**Kick-off: bare frame for a 180-class FPV racing quadcopter**

Flying clubs and school workshops ask us for a frame that they can fit out with their own electronics. We'll sell it bare from our web catalogue at about €35, 100 a year. At that price it can't carry expensive tooling.

**It must take**
- Four 1306 or 1806 motors on a 180 mm diagonal: M2 screws on 12 to 19 mm circles, 4.5 N of thrust each. No motor may rise more than 1.5 mm at full thrust.
- 4 inch propellers (101.6 mm), at least 5 mm apart and clear of the frame.
- 36 mm square boards with M3 holes on a 30.5 mm square, and four speed controllers 14 mm wide.
- A 12 g micro camera, 19 x 19 x 19 mm over its lens, whose head is 14 mm across and 4.5 mm long.
- A 150 g battery, 75 x 30 x 28 mm, on a 25 mm strap. It presses with 8 N at full thrust.
- A video antenna socket with 1/4-36 thread.

Flight equipment weighs 220 to 330 g in all.

**Camera setting**
- From level to at least 40° up, and 1.5 mm fore and aft, because cameras differ.
- The angle is set at the field with one hex key and holds at full thrust.
- It survives a 30 N push from a finger, at either end of the tilt or sideways.

**Limits**
- Bare frame within 195 x 160 x 50 mm, for our postal box.
- No more than 120 g with its hardware.
- Flown outdoors, and left in cars at 60 °C.
- Built and repaired with hex keys.

**Our means**
We have a laser cutter, resin and filament printers, a router, a small mill and lathe, and a press brake. Outside suppliers do moulding, casting, carbon plate, anodising and catalogue hardware.

**Design reasoning**

## What the brief turns into

Three loads size the frame:

- 4.5 N upward at each motor.
- 8 N from the battery.
- 30 N from a finger on the camera.

The lightest craft, with a smaller battery, accelerates hardest: 18 N on 0.316 kg gives 57 m/s². The camera then pulls with 0.012 x 57 = 0.7 N. Its centre of mass is about 17 mm from a pivot under the lens, so the tilt must hold about 12 N mm.

## Fitting propellers round a body

The boards and the camera need posts about 30 mm apart, so the body is nearly 40 mm wide. That decides where the motors go.

| Choice | Taken | Alternative | Why it loses |
|---|---|---|---|
| Motor pattern | 143 mm across, 109 mm lengthwise | square, 127 x 127 mm | blades reach to 12.7 mm from the centre line and hit the posts at 15 mm |
| Battery | on top | in the body, behind the boards | frame about 170 mm long; limit 160 mm |
| Gap between decks | 30 mm | 40 mm | frame 51.7 mm high; limit 50 mm |
| Plates | printed | moulded | a €5,000 tool is €50 a frame in the first year |
| Plates | printed | cut carbon | lighter and stiffer, but bought-in cutting takes too much of €35 |
| Arms | one piece with the floor | four bolted arms | more screws and overlaps to carry |

The diagonal is 2 x √(71.5² + 54.5²) = 180 mm. Blades clear each other by 109 − 101.6 = 7.4 mm. Above the floor, the tightest place on the body is the top plate's edge at the nose posts, with 2.1 mm.

Two plates on eight M3 posts make the body. The camera sits in the nose and the boards between the middle posts, with 1 mm to spare at each end of a 36 mm board.

## Arms that stay down

Each arm narrows to 17.6 mm, which leaves a flat top for a speed controller. At 5 mm thick, the second moment is 17.6 x 5³ / 12 = 183 mm⁴. Over 60 mm from motor to posts, taken at this width throughout, with PETG at 1,900 MPa, the motor rises 4.5 x 60³ / (3 x 1,900 x 183) = 0.9 mm. The same sum gives 1.8 mm for a 4 mm plate, which is over the 1.5 mm limit. Both figures take the plate as solid; what the half-filled core adds is still to be worked out. Stress at the waist, 32 mm from the motor, is about 2 MPa.

PLA softens near 60 °C, so a hot car rules it out. Damp nylon has about half of PETG's stiffness, which would double the rise.

Each 30 mm pad has a 6 mm centre hole and four radial slots, 2.4 mm wide, for screw circles of 12 to 20 mm.

## A top deck for the battery

The top plate is 2 mm thick. Across the middle posts, 45 mm apart, 8 N gives at most 8 x 45 / 4 = 90 N mm. Between the strap slots, 21 mm of width remains beside the openings, so the stress is about 6 MPa. The strap wraps this middle part, and the 2.4 mm strips outside the slots carry none of its pull.

A round cut-out at the nose is centred where the lens's line of sight crosses the plate at full tilt.

## One screw for tilt and lens

A bracket with two side screws would need both loosened for each change, and something else to hold the lens. Instead, a split ring on two legs straddles a central knuckle. One M2 screw passes through all three. Drawn up, it squeezes the legs on the knuckle and closes the ring on the lens head. The nut sits in a hexagon pocket, so one 1.5 mm key does the job.

- **Holding torque:** the screw is set to 110 N. About 20 N close the ring (an estimate to be tested). The other 90 N on two faces, at friction 0.25 and 3.3 mm radius, hold 2 x 90 x 0.25 x 3.3 = 150 N mm against 12.
- **Height:** the pivot is 5.2 mm above the floor and the lens 15 mm above that. The level camera's top is then at 29.7 mm, 0.3 mm under the top plate. The 30 mm posts are the shortest common length that fits.
- **Full tilt:** at 45° the camera's lower rear edge dips 1.5 mm below the floor, into a well 2.4 mm deep.
- **Stops:** a toe and a heel on each leg meet the base. A 30 N push at the lens puts 30 x 15 / 3.4 = 130 N on the toes, about 12 MPa.
- **Sideways:** 30 N bends the knuckle at its pivot hole with 450 N mm, about 10 MPa.

The base slides 2 mm each way, with its clamp screw in a slot in the floor. Two rails with 0.25 mm of play keep it within about 1° of straight. At both ends of the slide the pivot stays behind the nose posts, where the key reaches it.

## How each piece is made

| Piece | Material | Process | What that asks of the shape |
|---|---|---|---|
| Bottom plate | PETG | printed flat, thick beads, half-filled core | flat underside; beads run along the arms |
| Top plate | PETG | printed flat | one thickness |
| Camera base | PETG | printed on its foot in fine layers, pivot drilled | flat foot |
| Camera cradle | PETG | printed on its front face, drilled and reamed | flat front; ring flexes along its layers |
| Eight posts, M3 x 30 | aluminium | bought, anodised | – |
| Screws, nuts, washer | steel | bought | – |

The aluminium posts weigh 8 x 2.2 = 18 g. Steel ones would weigh 51 g and take the frame past 120 g. M3 x 12 screws from below have 7 mm of thread in the posts, and M3 x 8 from above have 6 mm.

## Wires and antennas

The frame has no wiring of its own. Floor openings pass leads under the boards, and a large oval in the top plate passes the battery lead. Short slots take cable ties. The tail has a 6.5 mm hole for the antenna socket, and two keyholes let a thin aerial lead in from the edge.

## Building and opening it

1. Push the nuts into the base and the cradle, and join the two with the pivot screw.
2. Set this mount between the rails and fix it from below.
3. Screw on the posts, with threadlocker kept off the PETG.
4. The owner fits motors, boards and camera. With the pivot screw out, the ring springs open and the camera goes in from behind.
5. Fit the top plate with eight screws.

The sides stay open, so the tilt is set without removing anything.

## Against the brief

| Target | Verdict |
|---|---|
| 180 mm diagonal; blades 5 mm apart, clear of frame | met: 7.4 mm; 2.1 mm to the body |
| Motor screws, 12 to 19 mm circles | met: 12 to 20 mm |
| Motor rise under 1.5 mm | to be tested; 0.9 mm calculated |
| Boards, controllers, antenna socket | met: 38 mm between posts for 36 mm boards; 16 mm flat on the arms for 14 mm; 6.5 mm hole for a 6.35 mm thread |
| 19 mm camera, lens head 14 x 4.5 mm | 20 mm of room and a seat of 13.95 x 4.5 mm as drawn; grip to be tested |
| 25 mm strap; 8 N battery load | met: 32 mm slots; about 6 MPa, where PETG yields near 45 MPa |
| Tilt to 40°, slide 1.5 mm | 0 to 45° and 2 mm each way as drawn; to be tested level, where play can use up the 0.3 mm under the top plate |
| One key; angle holds at full thrust | one key met; hold to be tested, 150 N mm calculated |
| 30 N on the camera | to be tested; 10 to 12 MPa calculated, partly across the layers |
| 195 x 160 x 50 mm | met: 173 x 144 x 41.7 mm |
| 120 g | to be weighed; estimate 96 g |
| 60 °C, outdoors | to be tested with the pivot tight; the blackened M3 screws can rust, so they need a wet trial or a zinc finish |
| Hex keys for build and repair | met: 1.5, 2 and 2.5 mm |
| €35 | not costed; served by printing without tools and by catalogue hardware |

Trade-offs that remain:

- Friction alone holds the tilt, so a hard landing can shift it by a few degrees.
- One broken arm costs the whole bottom plate.
- Camera cases of 22 mm and more don't fit the nose properly.
- At full tilt, a lens that sees more than about 31° to each side has the nose of the top plate in view. This stays open: the clubs must be asked which lenses they fly.
- The thin strips outside the strap slots can break if pinched sideways.

design.py (build123d, millimetres) builds the pieces and their assembly, and ends with product, the parts list, where each made piece names the folder of its shop programs. Its other words: bodies: what moves as one, the first standing still; joints: a tree, each at 0 in the pose drawn; holds_by: the pair that keeps a setting, or hand, or load; stops: copies that meet at the end of a range; order: each copy with the way it comes from, and how far; show: about six seconds of the product at work; carries: the load of its use; yearly: how many are made in a year; spec: the ratings, loads, sizes and flows of such a product; tools: tool points with their payload.

FILE: design.py

import math

from build123d import *


# Fasteners
M3, M2 = 3, 2
M3_CLEAR, M2_CLEAR = 3.4, 2.4
BUTTON_D, BUTTON_H, BUTTON_KEY = 5.7, 1.65, 2  # ISO 7380 M3
CAP_D, CAP_KEY = {M2: 3.8, M3: 5.5}, {M2: 1.5, M3: 2.5}  # ISO 4762, class 8.8; a head is as high as its thread is wide
NUT_AF, NUT_H, NUT_HEX_H, NUT_COLLAR_D, NUT_COLLAR_EDGE = 4, 2.8, 1.6, 3.8, 0.5  # M2 with a nylon insert, of the DIN 985 pattern
NUT_POCKET_AF, NUT_LEAD_IN = 4.1, 0.3  # each nut is pushed into a pocket and can't turn
WASHER_D, WASHER_BORE, WASHER_T = 5, 2.2, 0.3  # ISO 7089 M2
TOP_SCREW_L, BOTTOM_SCREW_L, PIVOT_SCREW_L, BASE_SCREW_L = 8, 12, 18, 10
LEAD_IN = 0.4

# The owner's camera is of the standard micro size, 19 x 19 x 19 over its M12 lens, and has room at every tilt and slide.
# Cases of 22 mm and more are too large for this nose.
CAMERA_W, LENS_D = 19, 14  # its case, and the head of its lens
CAMERA_ROOM = CAMERA_W + 1

# Standoffs: four pairs, (x, y) of the right one of each
STANDOFF_L, STANDOFF_AF = 30, 6
STANDOFF_THREAD = 8  # depth at each end
NOSE_POST, FRONT_POST, REAR_POST, TAIL_POST = (15, -57.5), (15, -22.5), (15, 22.5), (12.5, 65)
POSTS = [(side * x, y) for x, y in (NOSE_POST, FRONT_POST, REAR_POST, TAIL_POST) for side in (-1, 1)]

# Bottom plate
BOTTOM_T = 5
BOTTOM_EDGE_R = 0.8
MOTOR_X, MOTOR_Y = 71.5, 54.5
PAD_D, PAD_HOLE_D = 30, 6
MOTOR_SLOT_FROM, MOTOR_SLOT_TO = 6, 10  # radii: M2 screws of 1306 and 1806 motors, on circles of 12 to 20
MOTOR_SLOT_ANGLE = 21.5
# An outline is a row of arcs (centre x, centre y, radius), joined by tangents; a hollow arc has a negative radius.
NOSE_ARCS = [(8.4, -69, -4), (15, -63.5, 4.5)]
ARM_ARCS = [(29.5, -58, -10), (20.5, -97.5, -50), (MOTOR_X, -MOTOR_Y, PAD_D / 2), (66.5, 21.5, -60), (29.5, -14, -10)]
TAIL_ARCS = [(*TAIL_POST, 4.5), (5.5, 71, -4)]
STACK_PITCH = 30.5  # standard square for a flight controller and power board, M3
FLOOR_WINDOW_L, FLOOR_WINDOW_W = 20, 8  # under the boards
FLOOR_SLOT_L, FLOOR_SLOT_W, FLOOR_SLOT_X = 16, 3, 7.5  # for cable ties
FLOOR_SLOT_YS = (-23, 38)
FLOOR_LEAD_SLOT_W = 4.5
NOSE_SLOT_Y, NOSE_SLOT_L = -55.2, 6.4  # for a tie round the nose lip
BASE_SLIDE = 2  # each way; it keeps the pivot screw behind the nose standoffs, where a key reaches it
RAIL_Y, RAIL_L, RAIL_W, RAIL_H, RAIL_R = -42.5, 19, 2, 2.4, 0.6  # two rails keep the camera base square to the flight axis
RAIL_PLAY = 0.25  # both sides together
WELL_Y, WELL_L, WELL_DEPTH, WELL_R = -36.4, 7.6, 2.4, 1  # the camera's lower rear edge dips into it at full tilt

# Top plate
TOP_T = 2
FORK_Y, FORK_R = -54.5, 10.8  # the cut-out that the cradle swings in
TOP_ARCS = [(*NOSE_POST, 3.6), (8.3, -41.5, 10), (26.7, -33, -10), (4.7, -18, 15), (-80.3, 10, 100), (44, 52.5, -30), (*TAIL_POST, 3.4), (10, 72.5, -4)]
ANTENNA_Y, ANTENNA_HOLE_D, TAIL_R = 67.5, 6.5, 7  # the hole takes an SMA bulkhead socket, 1/4-36
OVAL_Y, OVAL_L, OVAL_W = -28.2, 16.5, 9
WINDOW_Y, WINDOW_PITCH, WINDOW_L, WINDOW_W, WINDOW_R = 23.7, 23.3, 13.4, 4.6, 1.8
# Slots in pairs: x, y, length, width, lean
TOP_SLOTS = [
    (14.5, -46, 5.5, 1.8, 0),  # cable ties at the fork
    (9, -25, 7.5, 2, 0),  # cable ties beside the oval
    (16.4, 0, 32, 1.8, 0),  # battery strap; it wraps the middle of the plate, so the thin rails outside carry none of its pull
    (7.1, 8, 16.6, 2.6, 0),  # ties for the receiver
    (7.1, 31, 16.6, 2.6, 0),  # ties for the video transmitter
    (11.9, 41, 7.5, 1.8, 10),  # ties along the tail's edge
    (4, 61, 5.5, 2.2, 0),  # tie for the antenna lead
]
AERIAL_HOLE, AERIAL_HOLE_D = (12.8, -34.3), 2
KEYHOLES, KEYHOLE_D, KEYHOLE_SLIT = [(-13.2, 31.8), (9.3, 51.7)], 4.4, 1  # a thin aerial lead is slipped in from the edge

# Camera base; its origin lies on the floor under the pivot
PIVOT_Y, PIVOT_H = -50.9, 5.2
PIVOT_HOLE_D = 2.2
BASE_T, BASE_CORNER_R = 3, 1
BASE_W, BASE_L = 28, 21  # its sides run back past the camera, along the rails
BASE_FRONT_W, BASE_SHOULDER_L = 21, 6  # the front clears the nose standoffs however they are turned
NOTCH_Y, NOTCH_EDGE_H = 9.5, 1  # between the sides, the foot ends in a slope under the tilted camera
KNUCKLE_W, KNUCKLE_L, KNUCKLE_H = 6, 9.6, 12.4
LEG_HOLLOW_R = 3.6  # room for the legs' round ends
BASE_SCREW_Y = 7.3
BASE_NUT_DEPTH = 1.8

# Camera cradle; its origin lies on the pivot, and it is drawn upright
CRADLE_W, CRADLE_FRONT = 16.4, 4
FORK_PLAY = 0.25  # each leg as printed; the pivot screw closes it, and that stroke clamps the lens
HEAD_SEAT_D, HEAD_SEAT_DEPTH = 4.2, 0.6
PIVOT_NUT_DEPTH = 1.4  # the screw stands two pitches out of its nut when eased, three when tight
RING_BACK, LEG_END_R = 2, 3.3
LENS_H = 15
LENS_BORE = LENS_D - 0.05  # reamed
LENS_SEAT = 4.5  # length of the bore that takes the lens's head
LIP_H, LIP_ARC = 0.35, 60  # a lip under the ring's crown catches behind the lens's head; low and short, so that the ring springs back once the head is past
HEEL_BACK, SHELF_PLAY = 7, 0.2  # the camera's case lies on both heels and can't roll
RING_D, NECK_R = 19.6, 10
THROAT_ANGLE = 35  # the bore runs into the fork at this slope
CROWN_R = 24.2  # the ring's top is an arc about the pivot, which passes under the top plate
TILT = 40
TILT_MAX = 45  # toes and heels meet the base before the camera meets anything

# Heights: the frame stands on the heads of its bottom screws
UNDER_Z = M3
FLOOR_Z = UNDER_Z + BOTTOM_T
DECK_Z = FLOOR_Z + STANDOFF_L
PIVOT_Z = FLOOR_Z + PIVOT_H
CLAMP_Y = PIVOT_Y + BASE_SCREW_Y
UP = (Align.CENTER, Align.CENTER, Align.MIN)


def other_side(arcs):
    return [(-x, y, r) for x, y, r in reversed(arcs)]


def outline(arcs):
    """The face inside a closed, anticlockwise row of arcs and the tangents between them."""

    def on(arc, heading):
        x, y, r = arc
        return x + r * math.sin(heading), y - r * math.cos(heading)

    pairs = list(zip(arcs, arcs[1:] + arcs[:1]))
    headings = [math.atan2(b[1] - a[1], b[0] - a[0]) + math.asin((a[2] - b[2]) / math.dist(a[:2], b[:2])) for a, b in pairs]
    with BuildSketch(mode=Mode.PRIVATE) as sketch:
        with BuildLine():
            for (arc, following), arrive, leave in zip(pairs, headings[-1:] + headings, headings):
                TangentArc(on(arc, arrive), on(arc, leave), tangent=(math.cos(arrive), math.sin(arrive)))
                Line(on(arc, leave), on(following, leave))
        make_face()
    return sketch.sketch


def make_bottom_plate():
    right = NOSE_ARCS + ARM_ARCS + [(x, -y, r) for x, y, r in reversed(ARM_ARCS)] + TAIL_ARCS
    shape = outline(right + other_side(right))
    with BuildPart() as plate:
        extrude(shape, amount=BOTTOM_T, dir=(0, 0, 1))
        fillet(plate.edges().group_by(Axis.Z)[-1], BOTTOM_EDGE_R)
        chamfer(plate.edges().group_by(Axis.Z)[0], LEAD_IN)
        with BuildSketch():  # motor seats
            for across in (-1, 1):
                for along in (-1, 1):
                    with Locations(Location((across * MOTOR_X, along * MOTOR_Y), -across * along * MOTOR_SLOT_ANGLE)):
                        Circle(PAD_HOLE_D / 2)
                        with PolarLocations((MOTOR_SLOT_FROM + MOTOR_SLOT_TO) / 2, 4):
                            SlotCenterToCenter(MOTOR_SLOT_TO - MOTOR_SLOT_FROM, M2_CLEAR)
        extrude(amount=BOTTOM_T, mode=Mode.SUBTRACT)
        with BuildSketch():  # openings for leads and ties, and the camera base's slot
            SlotOverall(FLOOR_WINDOW_L, FLOOR_WINDOW_W, rotation=90)
            with Locations([(side * FLOOR_SLOT_X, y) for y in FLOOR_SLOT_YS for side in (-1, 1)]):
                SlotOverall(FLOOR_SLOT_L, FLOOR_SLOT_W, rotation=90)
            with Locations((0, FLOOR_SLOT_YS[-1])):
                SlotOverall(FLOOR_SLOT_L, FLOOR_LEAD_SLOT_W, rotation=90)
            with Locations((0, NOSE_SLOT_Y)):
                SlotOverall(NOSE_SLOT_L, M2_CLEAR, rotation=90)
            with Locations((0, CLAMP_Y)):
                SlotOverall(2 * BASE_SLIDE + M2, M2_CLEAR, rotation=90)
        extrude(amount=BOTTOM_T, mode=Mode.SUBTRACT)
        with BuildSketch(Plane.YZ) as well:  # for the tilted camera
            with Locations((WELL_Y, BOTTOM_T)):
                Trapezoid(WELL_L, WELL_DEPTH, TILT_MAX, rotation=180, align=(Align.CENTER, Align.MIN))
            fillet(well.vertices().group_by(Axis.Y)[0], WELL_R)
        extrude(amount=CAMERA_ROOM / 2, both=True, mode=Mode.SUBTRACT)
        with BuildSketch(Plane.XY.offset(BOTTOM_T)):  # rails for the camera base
            with Locations((0, RAIL_Y)), GridLocations(BASE_W + RAIL_PLAY + RAIL_W, 0, 2, 1):
                RectangleRounded(RAIL_W, RAIL_L, RAIL_R)
        extrude(amount=RAIL_H)
        chamfer(plate.edges().group_by(Axis.Z)[-1], LEAD_IN)
        with Locations(POSTS):
            Hole(M3_CLEAR / 2)
        with GridLocations(STACK_PITCH, STACK_PITCH, 2, 2):
            Hole(M3_CLEAR / 2)
    return plate.part


def make_top_plate():
    shape = outline([(0, FORK_Y, -FORK_R), *TOP_ARCS, (0, ANTENNA_Y, TAIL_R), *other_side(TOP_ARCS)])
    with BuildPart() as plate:
        extrude(shape, amount=TOP_T, dir=(0, 0, 1))
        with BuildSketch():
            with Locations((0, OVAL_Y)):
                SlotOverall(OVAL_L, OVAL_W, rotation=90)
            with Locations((0, WINDOW_Y)), GridLocations(0, WINDOW_PITCH, 1, 3):
                RectangleRounded(WINDOW_W, WINDOW_L, WINDOW_R)
            for x, y, length, width, lean in TOP_SLOTS:
                for side in (-1, 1):
                    with Locations((side * x, y)):
                        SlotOverall(length, width, rotation=90 + side * lean)
            for x, y in KEYHOLES:
                with Locations((x, y)):
                    Circle(KEYHOLE_D / 2)
                    Rectangle(2 * KEYHOLE_D, KEYHOLE_SLIT, align=(Align.MIN if x > 0 else Align.MAX, Align.CENTER))
        extrude(amount=TOP_T, mode=Mode.SUBTRACT)
        with Locations(POSTS):
            Hole(M3_CLEAR / 2)
        with Locations((0, ANTENNA_Y)):
            Hole(ANTENNA_HOLE_D / 2)
        with Locations([(side * AERIAL_HOLE[0], AERIAL_HOLE[1]) for side in (-1, 1)]):
            Hole(AERIAL_HOLE_D / 2)
    return plate.part


def make_camera_base():
    nose = KNUCKLE_L / 2
    side = [(BASE_FRONT_W / 2, -nose), (BASE_W / 2, BASE_SHOULDER_L - nose), (BASE_W / 2, BASE_L - nose)]
    notch_end = NOTCH_Y + (BASE_T - NOTCH_EDGE_H) / math.tan(math.radians(TILT_MAX))
    with BuildPart() as base:
        with BuildSketch(Plane.YZ):  # knuckle, with a lead-in for the fork
            Rectangle(KNUCKLE_L, KNUCKLE_H - nose, align=(Align.CENTER, Align.MIN))
            with Locations((0, KNUCKLE_H - nose)):
                Circle(nose)
        extrude(amount=KNUCKLE_W / 2, both=True)
        chamfer([edge for edge in base.edges() if abs(edge.center().X) > KNUCKLE_W / 4 and edge.center().Z > BASE_T], LEAD_IN)
        with BuildSketch() as foot:
            Polygon(*side, *[(-x, y) for x, y in reversed(side)], align=None)
            fillet(foot.vertices(), BASE_CORNER_R)
        extrude(amount=BASE_T)
        chamfer(base.faces().sort_by(Axis.Z)[0].edges(), LEAD_IN)
        with BuildSketch(Plane.YZ):  # notch for the camera
            Polygon((NOTCH_Y, BASE_T), (notch_end, NOTCH_EDGE_H), (notch_end, 0), (BASE_L, 0), (BASE_L, BASE_T), align=None)
        extrude(amount=CAMERA_ROOM / 2, both=True, mode=Mode.SUBTRACT)
        with BuildSketch(Plane.YZ.offset(KNUCKLE_W / 2), Plane.YZ.offset(-CAMERA_ROOM / 2)):  # a hollow under each leg
            with Locations((0, PIVOT_H)):
                Circle(LEG_HOLLOW_R)
        extrude(amount=(CAMERA_ROOM - KNUCKLE_W) / 2, mode=Mode.SUBTRACT)
        with BuildSketch(Plane.XY.offset(BASE_T)):  # pocket for the nut, with its lead-in
            with Locations((0, BASE_SCREW_Y)):
                RegularPolygon(NUT_POCKET_AF / 2 + NUT_LEAD_IN, 6, major_radius=False)
        extrude(amount=-NUT_LEAD_IN, taper=45, mode=Mode.SUBTRACT)
        with BuildSketch(Plane.XY.offset(BASE_T)):
            with Locations((0, BASE_SCREW_Y)):
                RegularPolygon(NUT_POCKET_AF / 2, 6, major_radius=False)
        extrude(amount=-BASE_NUT_DEPTH, mode=Mode.SUBTRACT)
        with Locations(Plane.YZ), Locations((0, PIVOT_H)):
            Hole(PIVOT_HOLE_D / 2)
        with Locations((0, BASE_SCREW_Y)):
            Hole(M2_CLEAR / 2)
    return base.part


def make_camera_cradle():
    """A split ring on two legs. With the pivot screw out, the ring springs open to take the lens past its lip.
    With the screw in, even eased, lip and heels keep the camera; drawn up, it closes the ring on the lens and the legs on the knuckle."""
    gap = KNUCKLE_W + 2 * FORK_PLAY
    drop = PIVOT_H - BASE_T
    lean = math.radians(TILT_MAX)
    knee = drop * math.tan(lean / 2)
    heel = (HEEL_BACK, (HEEL_BACK - knee) * math.tan(lean) - drop)
    shelf = LENS_H - CAMERA_W / 2 - SHELF_PLAY
    top = LENS_H + RING_D / 2
    throat = math.radians(THROAT_ANGLE)
    bore = LENS_BORE / 2
    throat_x, throat_y = bore * math.cos(throat), -bore * math.sin(throat)
    seat = LENS_SEAT - CRADLE_FRONT
    lens_axis = Axis((0, 0, LENS_H), (0, 1, 0))
    with BuildPart() as cradle:
        with BuildSketch(Plane.XZ) as face:
            with Locations((0, LENS_H)):
                Circle(RING_D / 2)
            with Locations((0, -PIVOT_H)):
                Rectangle(CRADLE_W, PIVOT_H + LENS_H, align=(Align.CENTER, Align.MIN))
            fillet([v for v in face.vertices() if 0 < v.Y < LENS_H], NECK_R)
            with Locations((0, LENS_H)):
                Circle(bore, mode=Mode.SUBTRACT)
                Polygon((-throat_x, throat_y), (0, -bore / math.sin(throat)), (throat_x, throat_y), align=None, mode=Mode.SUBTRACT)
            Rectangle(gap, 2 * LENS_H, mode=Mode.SUBTRACT)
        extrude(amount=RING_D, both=True)
        with BuildSketch(Plane.YZ) as side:  # the toe stops it upright, the heel at full tilt
            Polygon((-CRADLE_FRONT, -drop), (knee, -drop), heel, (HEEL_BACK, shelf), (RING_BACK, shelf), (RING_BACK, top), (-CRADLE_FRONT, top), align=None)
            chamfer(side.vertices().sort_by_distance((HEEL_BACK, shelf))[0], LEAD_IN)
            Circle(LEG_END_R)
            Circle(CROWN_R, mode=Mode.INTERSECT)
            Circle(PIVOT_HOLE_D / 2, mode=Mode.SUBTRACT)
        extrude(amount=RING_D, both=True, mode=Mode.INTERSECT)
        with Locations(Plane.XZ.offset(-RING_BACK)), Locations((0, LENS_H)):  # lead-in for the lens
            Cone(bore + LEAD_IN, bore - LEAD_IN, 2 * LEAD_IN, align=UP, mode=Mode.SUBTRACT)
        with BuildSketch(Plane(lens_axis.position, x_dir=(0, 1, 0), z_dir=(1, 0, 0)).rotated((0, -LIP_ARC / 2, 0))):  # lip, ramped on both sides
            Polygon((seat, bore), (seat + LIP_H, bore - LIP_H), (RING_BACK - LIP_H, bore - LIP_H), (RING_BACK, bore), (RING_BACK, bore + 2 * LEAD_IN), align=None)
        revolve(axis=lens_axis, revolution_arc=LIP_ARC)
        with BuildSketch(Plane.YZ.offset(-CRADLE_W / 2)):
            Circle(HEAD_SEAT_D / 2)
        extrude(amount=HEAD_SEAT_DEPTH, mode=Mode.SUBTRACT)
        with BuildSketch(Plane.YZ.offset(CRADLE_W / 2)):  # pocket for the nut, so that one key sets the tilt
            RegularPolygon(NUT_POCKET_AF / 2, 6, major_radius=False, rotation=30)
        extrude(amount=-PIVOT_NUT_DEPTH, mode=Mode.SUBTRACT)
        chamfer(cradle.edges(Select.LAST).group_by(Axis.X)[-1], NUT_LEAD_IN)
    return cradle.part


def make_standoff():
    with BuildPart() as standoff:
        with BuildSketch():
            RegularPolygon(STANDOFF_AF / 2, 6, major_radius=False, rotation=30)
        extrude(amount=STANDOFF_L)
        with Locations((0, 0, 0), (0, 0, STANDOFF_L - STANDOFF_THREAD)):
            Cylinder(M3 / 2, STANDOFF_THREAD, align=UP, mode=Mode.SUBTRACT)
    return standoff.part


def cap_screw(d, length):
    with BuildPart() as screw:
        Cylinder(CAP_D[d] / 2, d, align=UP)
        chamfer(screw.edges().sort_by(Axis.Z)[-1], 0.1 * d)
        with Locations((0, 0, -length)):
            Cylinder(d / 2, length, align=UP)
        chamfer(screw.edges().sort_by(Axis.Z)[0], 0.12 * d)
        with BuildSketch(Plane.XY.offset(d)):
            RegularPolygon(CAP_KEY[d] / 2, 6, major_radius=False)
        extrude(amount=-0.55 * d, mode=Mode.SUBTRACT)
    return screw.part


def make_top_screw():
    rim, crown = (BUTTON_D / 2, 0.3), (0.65 * BUTTON_KEY, BUTTON_H)
    with BuildPart() as screw:
        with BuildSketch(Plane.XZ):
            with BuildLine():
                Polyline(crown, (0, BUTTON_H), (0, -TOP_SCREW_L), (M3 / 2, -TOP_SCREW_L), (M3 / 2, 0), (BUTTON_D / 2, 0), rim)
                RadiusArc(rim, crown, -BUTTON_D / 2)
            make_face()
        revolve(axis=Axis.Z)
        chamfer(screw.edges().filter_by(GeomType.CIRCLE).sort_by(Axis.Z)[0], 0.12 * M3)
        with BuildSketch(Plane.XY.offset(BUTTON_H)):
            RegularPolygon(BUTTON_KEY / 2, 6, major_radius=False)
        extrude(amount=-0.7 * BUTTON_H, mode=Mode.SUBTRACT)
    return screw.part


def make_bottom_screw():
    return cap_screw(M3, BOTTOM_SCREW_L)


def make_pivot_screw():
    return cap_screw(M2, PIVOT_SCREW_L)


def make_base_screw():
    return cap_screw(M2, BASE_SCREW_L)


def make_lock_nut():
    with BuildPart() as nut:
        Cylinder(0.59 * NUT_AF, NUT_HEX_H, align=UP)
        chamfer(nut.edges().filter_by(GeomType.CIRCLE), 0.08 * NUT_AF)
        with BuildSketch():
            RegularPolygon(NUT_AF / 2, 6, major_radius=False)
        extrude(amount=NUT_HEX_H, mode=Mode.INTERSECT)
        Cylinder(NUT_COLLAR_D / 2, NUT_H, align=UP)
        chamfer(nut.edges().sort_by(Axis.Z)[-1], NUT_COLLAR_EDGE)
        Hole(M2 / 2)
    return nut.part


def make_washer():
    with BuildPart() as washer:
        Cylinder(WASHER_D / 2, WASHER_T, align=UP)
        Hole(WASHER_BORE / 2)
    return washer.part


if __name__ == "__main__":
    standoff, top_screw, bottom_screw, nut = make_standoff(), make_top_screw(), make_bottom_screw(), make_lock_nut()
    assembly = Compound(children=[
        Location((0, 0, UNDER_Z)) * make_bottom_plate(),  # Bottom plate-1
        Location((0, 0, DECK_Z)) * make_top_plate(),  # Top plate-1
        *[Location((x, y, FLOOR_Z)) * standoff for x, y in POSTS],  # Standoff
        *[Location((x, y, DECK_Z + TOP_T)) * top_screw for x, y in POSTS],  # Top screw
        *[Location((x, y, UNDER_Z), (180, 0, 0)) * bottom_screw for x, y in POSTS],  # Bottom screw
        Location((0, PIVOT_Y, FLOOR_Z)) * make_camera_base(),  # Camera base-1
        Location((0, CLAMP_Y, UNDER_Z - WASHER_T)) * make_washer(),  # Washer-1
        Location((0, CLAMP_Y, UNDER_Z - WASHER_T), (180, 0, 0)) * make_base_screw(),  # Base screw-1
        Location((0, CLAMP_Y, FLOOR_Z + BASE_T - BASE_NUT_DEPTH)) * nut,  # Lock nut-1
        Location((0, PIVOT_Y, PIVOT_Z), (-TILT, 0, 0)) * make_camera_cradle(),  # Camera cradle-1
        Location((HEAD_SEAT_DEPTH - CRADLE_W / 2, PIVOT_Y, PIVOT_Z), (0, -90, 0)) * make_pivot_screw(),  # Pivot screw-1
        Location((CRADLE_W / 2 - PIVOT_NUT_DEPTH, PIVOT_Y, PIVOT_Z), (0, 90, -TILT)) * nut,  # Lock nut-2
    ])


def copies(name):
    return [f"{name}-{n + 1}" for n in range(len(POSTS))]


ORANGE = "#e84a18 plastic"
LENS_AT = [0, PIVOT_Y + LENS_H * math.sin(math.radians(TILT)), PIVOT_Z + LENS_H * math.cos(math.radians(TILT))]
PADS = [[x, y, FLOOR_Z] for x in (-MOTOR_X, MOTOR_X) for y in (-MOTOR_Y, MOTOR_Y)]

# The frame is sold without motors, boards, camera or battery, so it has no drives, supply rails or cables.
product = {
    "name": "Printed FPV quadcopter frame",
    "yearly": 100,
    "pieces": {
        "Bottom plate": {"folder": "bottom_plate", "material": "PETG", "finish": ORANGE},
        "Top plate": {"folder": "top_plate", "material": "PETG", "finish": ORANGE},
        "Camera base": {"folder": "camera_base", "material": "PETG", "finish": ORANGE},
        "Camera cradle": {"folder": "camera_cradle", "material": "PETG", "finish": ORANGE},
        "Standoff": {
            "bought": f"hexagon standoff M3 x {STANDOFF_L}, female-female, {STANDOFF_AF} across flats, black anodised aluminium",
            "material": "aluminium 6061-T6",
            "finish": "#161a20 anodised",
            "grams": 2.2,
            "threads": [
                {"male": False, "d": M3, "pitch": 0.5, "from": [0, 0, 0], "to": [0, 0, STANDOFF_THREAD]},
                {"male": False, "d": M3, "pitch": 0.5, "from": [0, 0, STANDOFF_L], "to": [0, 0, STANDOFF_L - STANDOFF_THREAD]},
            ],
        },
        "Top screw": {"bought": f"ISO7380 M3x{TOP_SCREW_L}", "finish": "blackened steel"},
        "Bottom screw": {"bought": f"ISO4762 M3x{BOTTOM_SCREW_L}", "finish": "blackened steel"},
        "Pivot screw": {"bought": f"ISO4762 M2x{PIVOT_SCREW_L}", "finish": "zinc steel"},
        "Base screw": {"bought": f"ISO4762 M2x{BASE_SCREW_L}", "finish": "zinc steel"},
        "Lock nut": {
            "bought": f"nylon-insert lock nut M2, DIN 985 pattern, {NUT_AF} across flats, {NUT_H} high",
            "material": "cold-heading steel C10C",
            "finish": "zinc steel",
            "grams": 0.2,
            "threads": [{"male": False, "d": M2, "pitch": 0.4, "from": [0, 0, 0], "to": [0, 0, NUT_H]}],
        },
        "Washer": {"bought": "ISO7089 M2", "finish": "zinc steel"},
    },
    "bodies": {
        "frame": ["Bottom plate-1", "Top plate-1"],
        "camera base": ["Camera base-1", "Base screw-1", "Washer-1", "Lock nut-1"],
        "cradle": ["Camera cradle-1", "Pivot screw-1", "Lock nut-2"],
    },
    # Both settings are made by hand with their screw eased by one 1.5 mm key, and held by friction once it is drawn up again.
    # The pivot screw is set to 110 N, which its head's seat bears for good: 20 N close the ring, and the rest holds about 150 N mm.
    "joints": [
        {"name": "camera slide", "type": "slide", "on": "frame", "moves": "camera base", "at": [0, CLAMP_Y, FLOOR_Z], "axis": [0, -1, 0],
         "range": [-BASE_SLIDE, BASE_SLIDE], "holds_by": ["Camera base-1", "Bottom plate-1"]},
        {"name": "camera tilt", "type": "hinge", "on": "camera base", "moves": "cradle", "at": [0, PIVOT_Y, PIVOT_Z], "axis": [-1, 0, 0],
         "range": [-TILT, TILT_MAX - TILT], "holds_by": ["Camera cradle-1", "Camera base-1"]},
    ],
    "stops": [
        {"joint": "camera slide", "at": -BASE_SLIDE, "between": ["Base screw-1", "Bottom plate-1"]},
        {"joint": "camera slide", "at": BASE_SLIDE, "between": ["Base screw-1", "Bottom plate-1"]},
        {"joint": "camera tilt", "at": -TILT, "between": ["Camera cradle-1", "Camera base-1"]},
        {"joint": "camera tilt", "at": TILT_MAX - TILT, "between": ["Camera cradle-1", "Camera base-1"]},
    ],
    "order": [
        {"put": ["Bottom plate-1"]},
        {"group": "cradle and nut", "steps": [
            {"put": ["Camera cradle-1"]},
            {"put": ["Lock nut-2"], "from": [1, 0, 0], "travel": 10},
        ]},
        {"group": "camera mount", "steps": [
            {"put": ["Camera base-1"]},
            {"put": ["Lock nut-1"], "from": [0, 0, 1], "travel": 15},
            {"put": ["@cradle and nut"], "from": [0, 0, 1], "travel": 20},
            {"put": ["Pivot screw-1"], "from": [-1, 0, 0], "travel": 25},
        ]},
        {"put": ["@camera mount"], "from": [0, 0, 1], "travel": 20},
        {"put": ["Washer-1"], "from": [0, 0, -1], "travel": 5},
        {"put": ["Base screw-1"], "from": [0, 0, -1], "travel": 15},
        {"put": copies("Standoff"), "from": [0, 0, 1], "travel": 30},
        {"put": copies("Bottom screw"), "from": [0, 0, -1], "travel": 15},
        {"put": ["Top plate-1"], "from": [0, 0, 1], "travel": 20},
        {"put": copies("Top screw"), "from": [0, 0, 1], "travel": 15},
    ],
    "show": [
        {"move": {"camera tilt": -TILT}, "seconds": 1.5},
        {"move": {"camera slide": BASE_SLIDE}, "seconds": 0.7},
        {"move": {"camera tilt": TILT_MAX - TILT}, "seconds": 1.6},
        {"move": {"camera slide": -BASE_SLIDE}, "seconds": 1},
        {"move": {"camera slide": 0, "camera tilt": 0}, "seconds": 1},
    ],
    "tools": [{"on": "Camera cradle-1", "at": LENS_AT, "payload_kg": 0.012}],
    "carries": [{"on": ["Top plate-1"], "newtons": 8}],  # a 150 g battery at full thrust
    "spec": {
        "grams": 96,
        "size": [2 * MOTOR_X + PAD_D, None, None],
        "mates": [["Bottom plate-1", f"holes {STACK_PITCH}"]],
        "loads": [
            *[{"on": "Bottom plate-1", "newtons": 4.5, "way": [0, 0, 1], "at": pad} for pad in PADS],
            {"joint": "camera tilt", "newtons": 30},  # a fingertip, against the stops
            {"on": "Camera cradle-1", "newtons": 30, "way": [-1, 0, 0], "at": [RING_D / 2, *LENS_AT[1:]]},  # and sideways, against the rails
        ],
    },
}
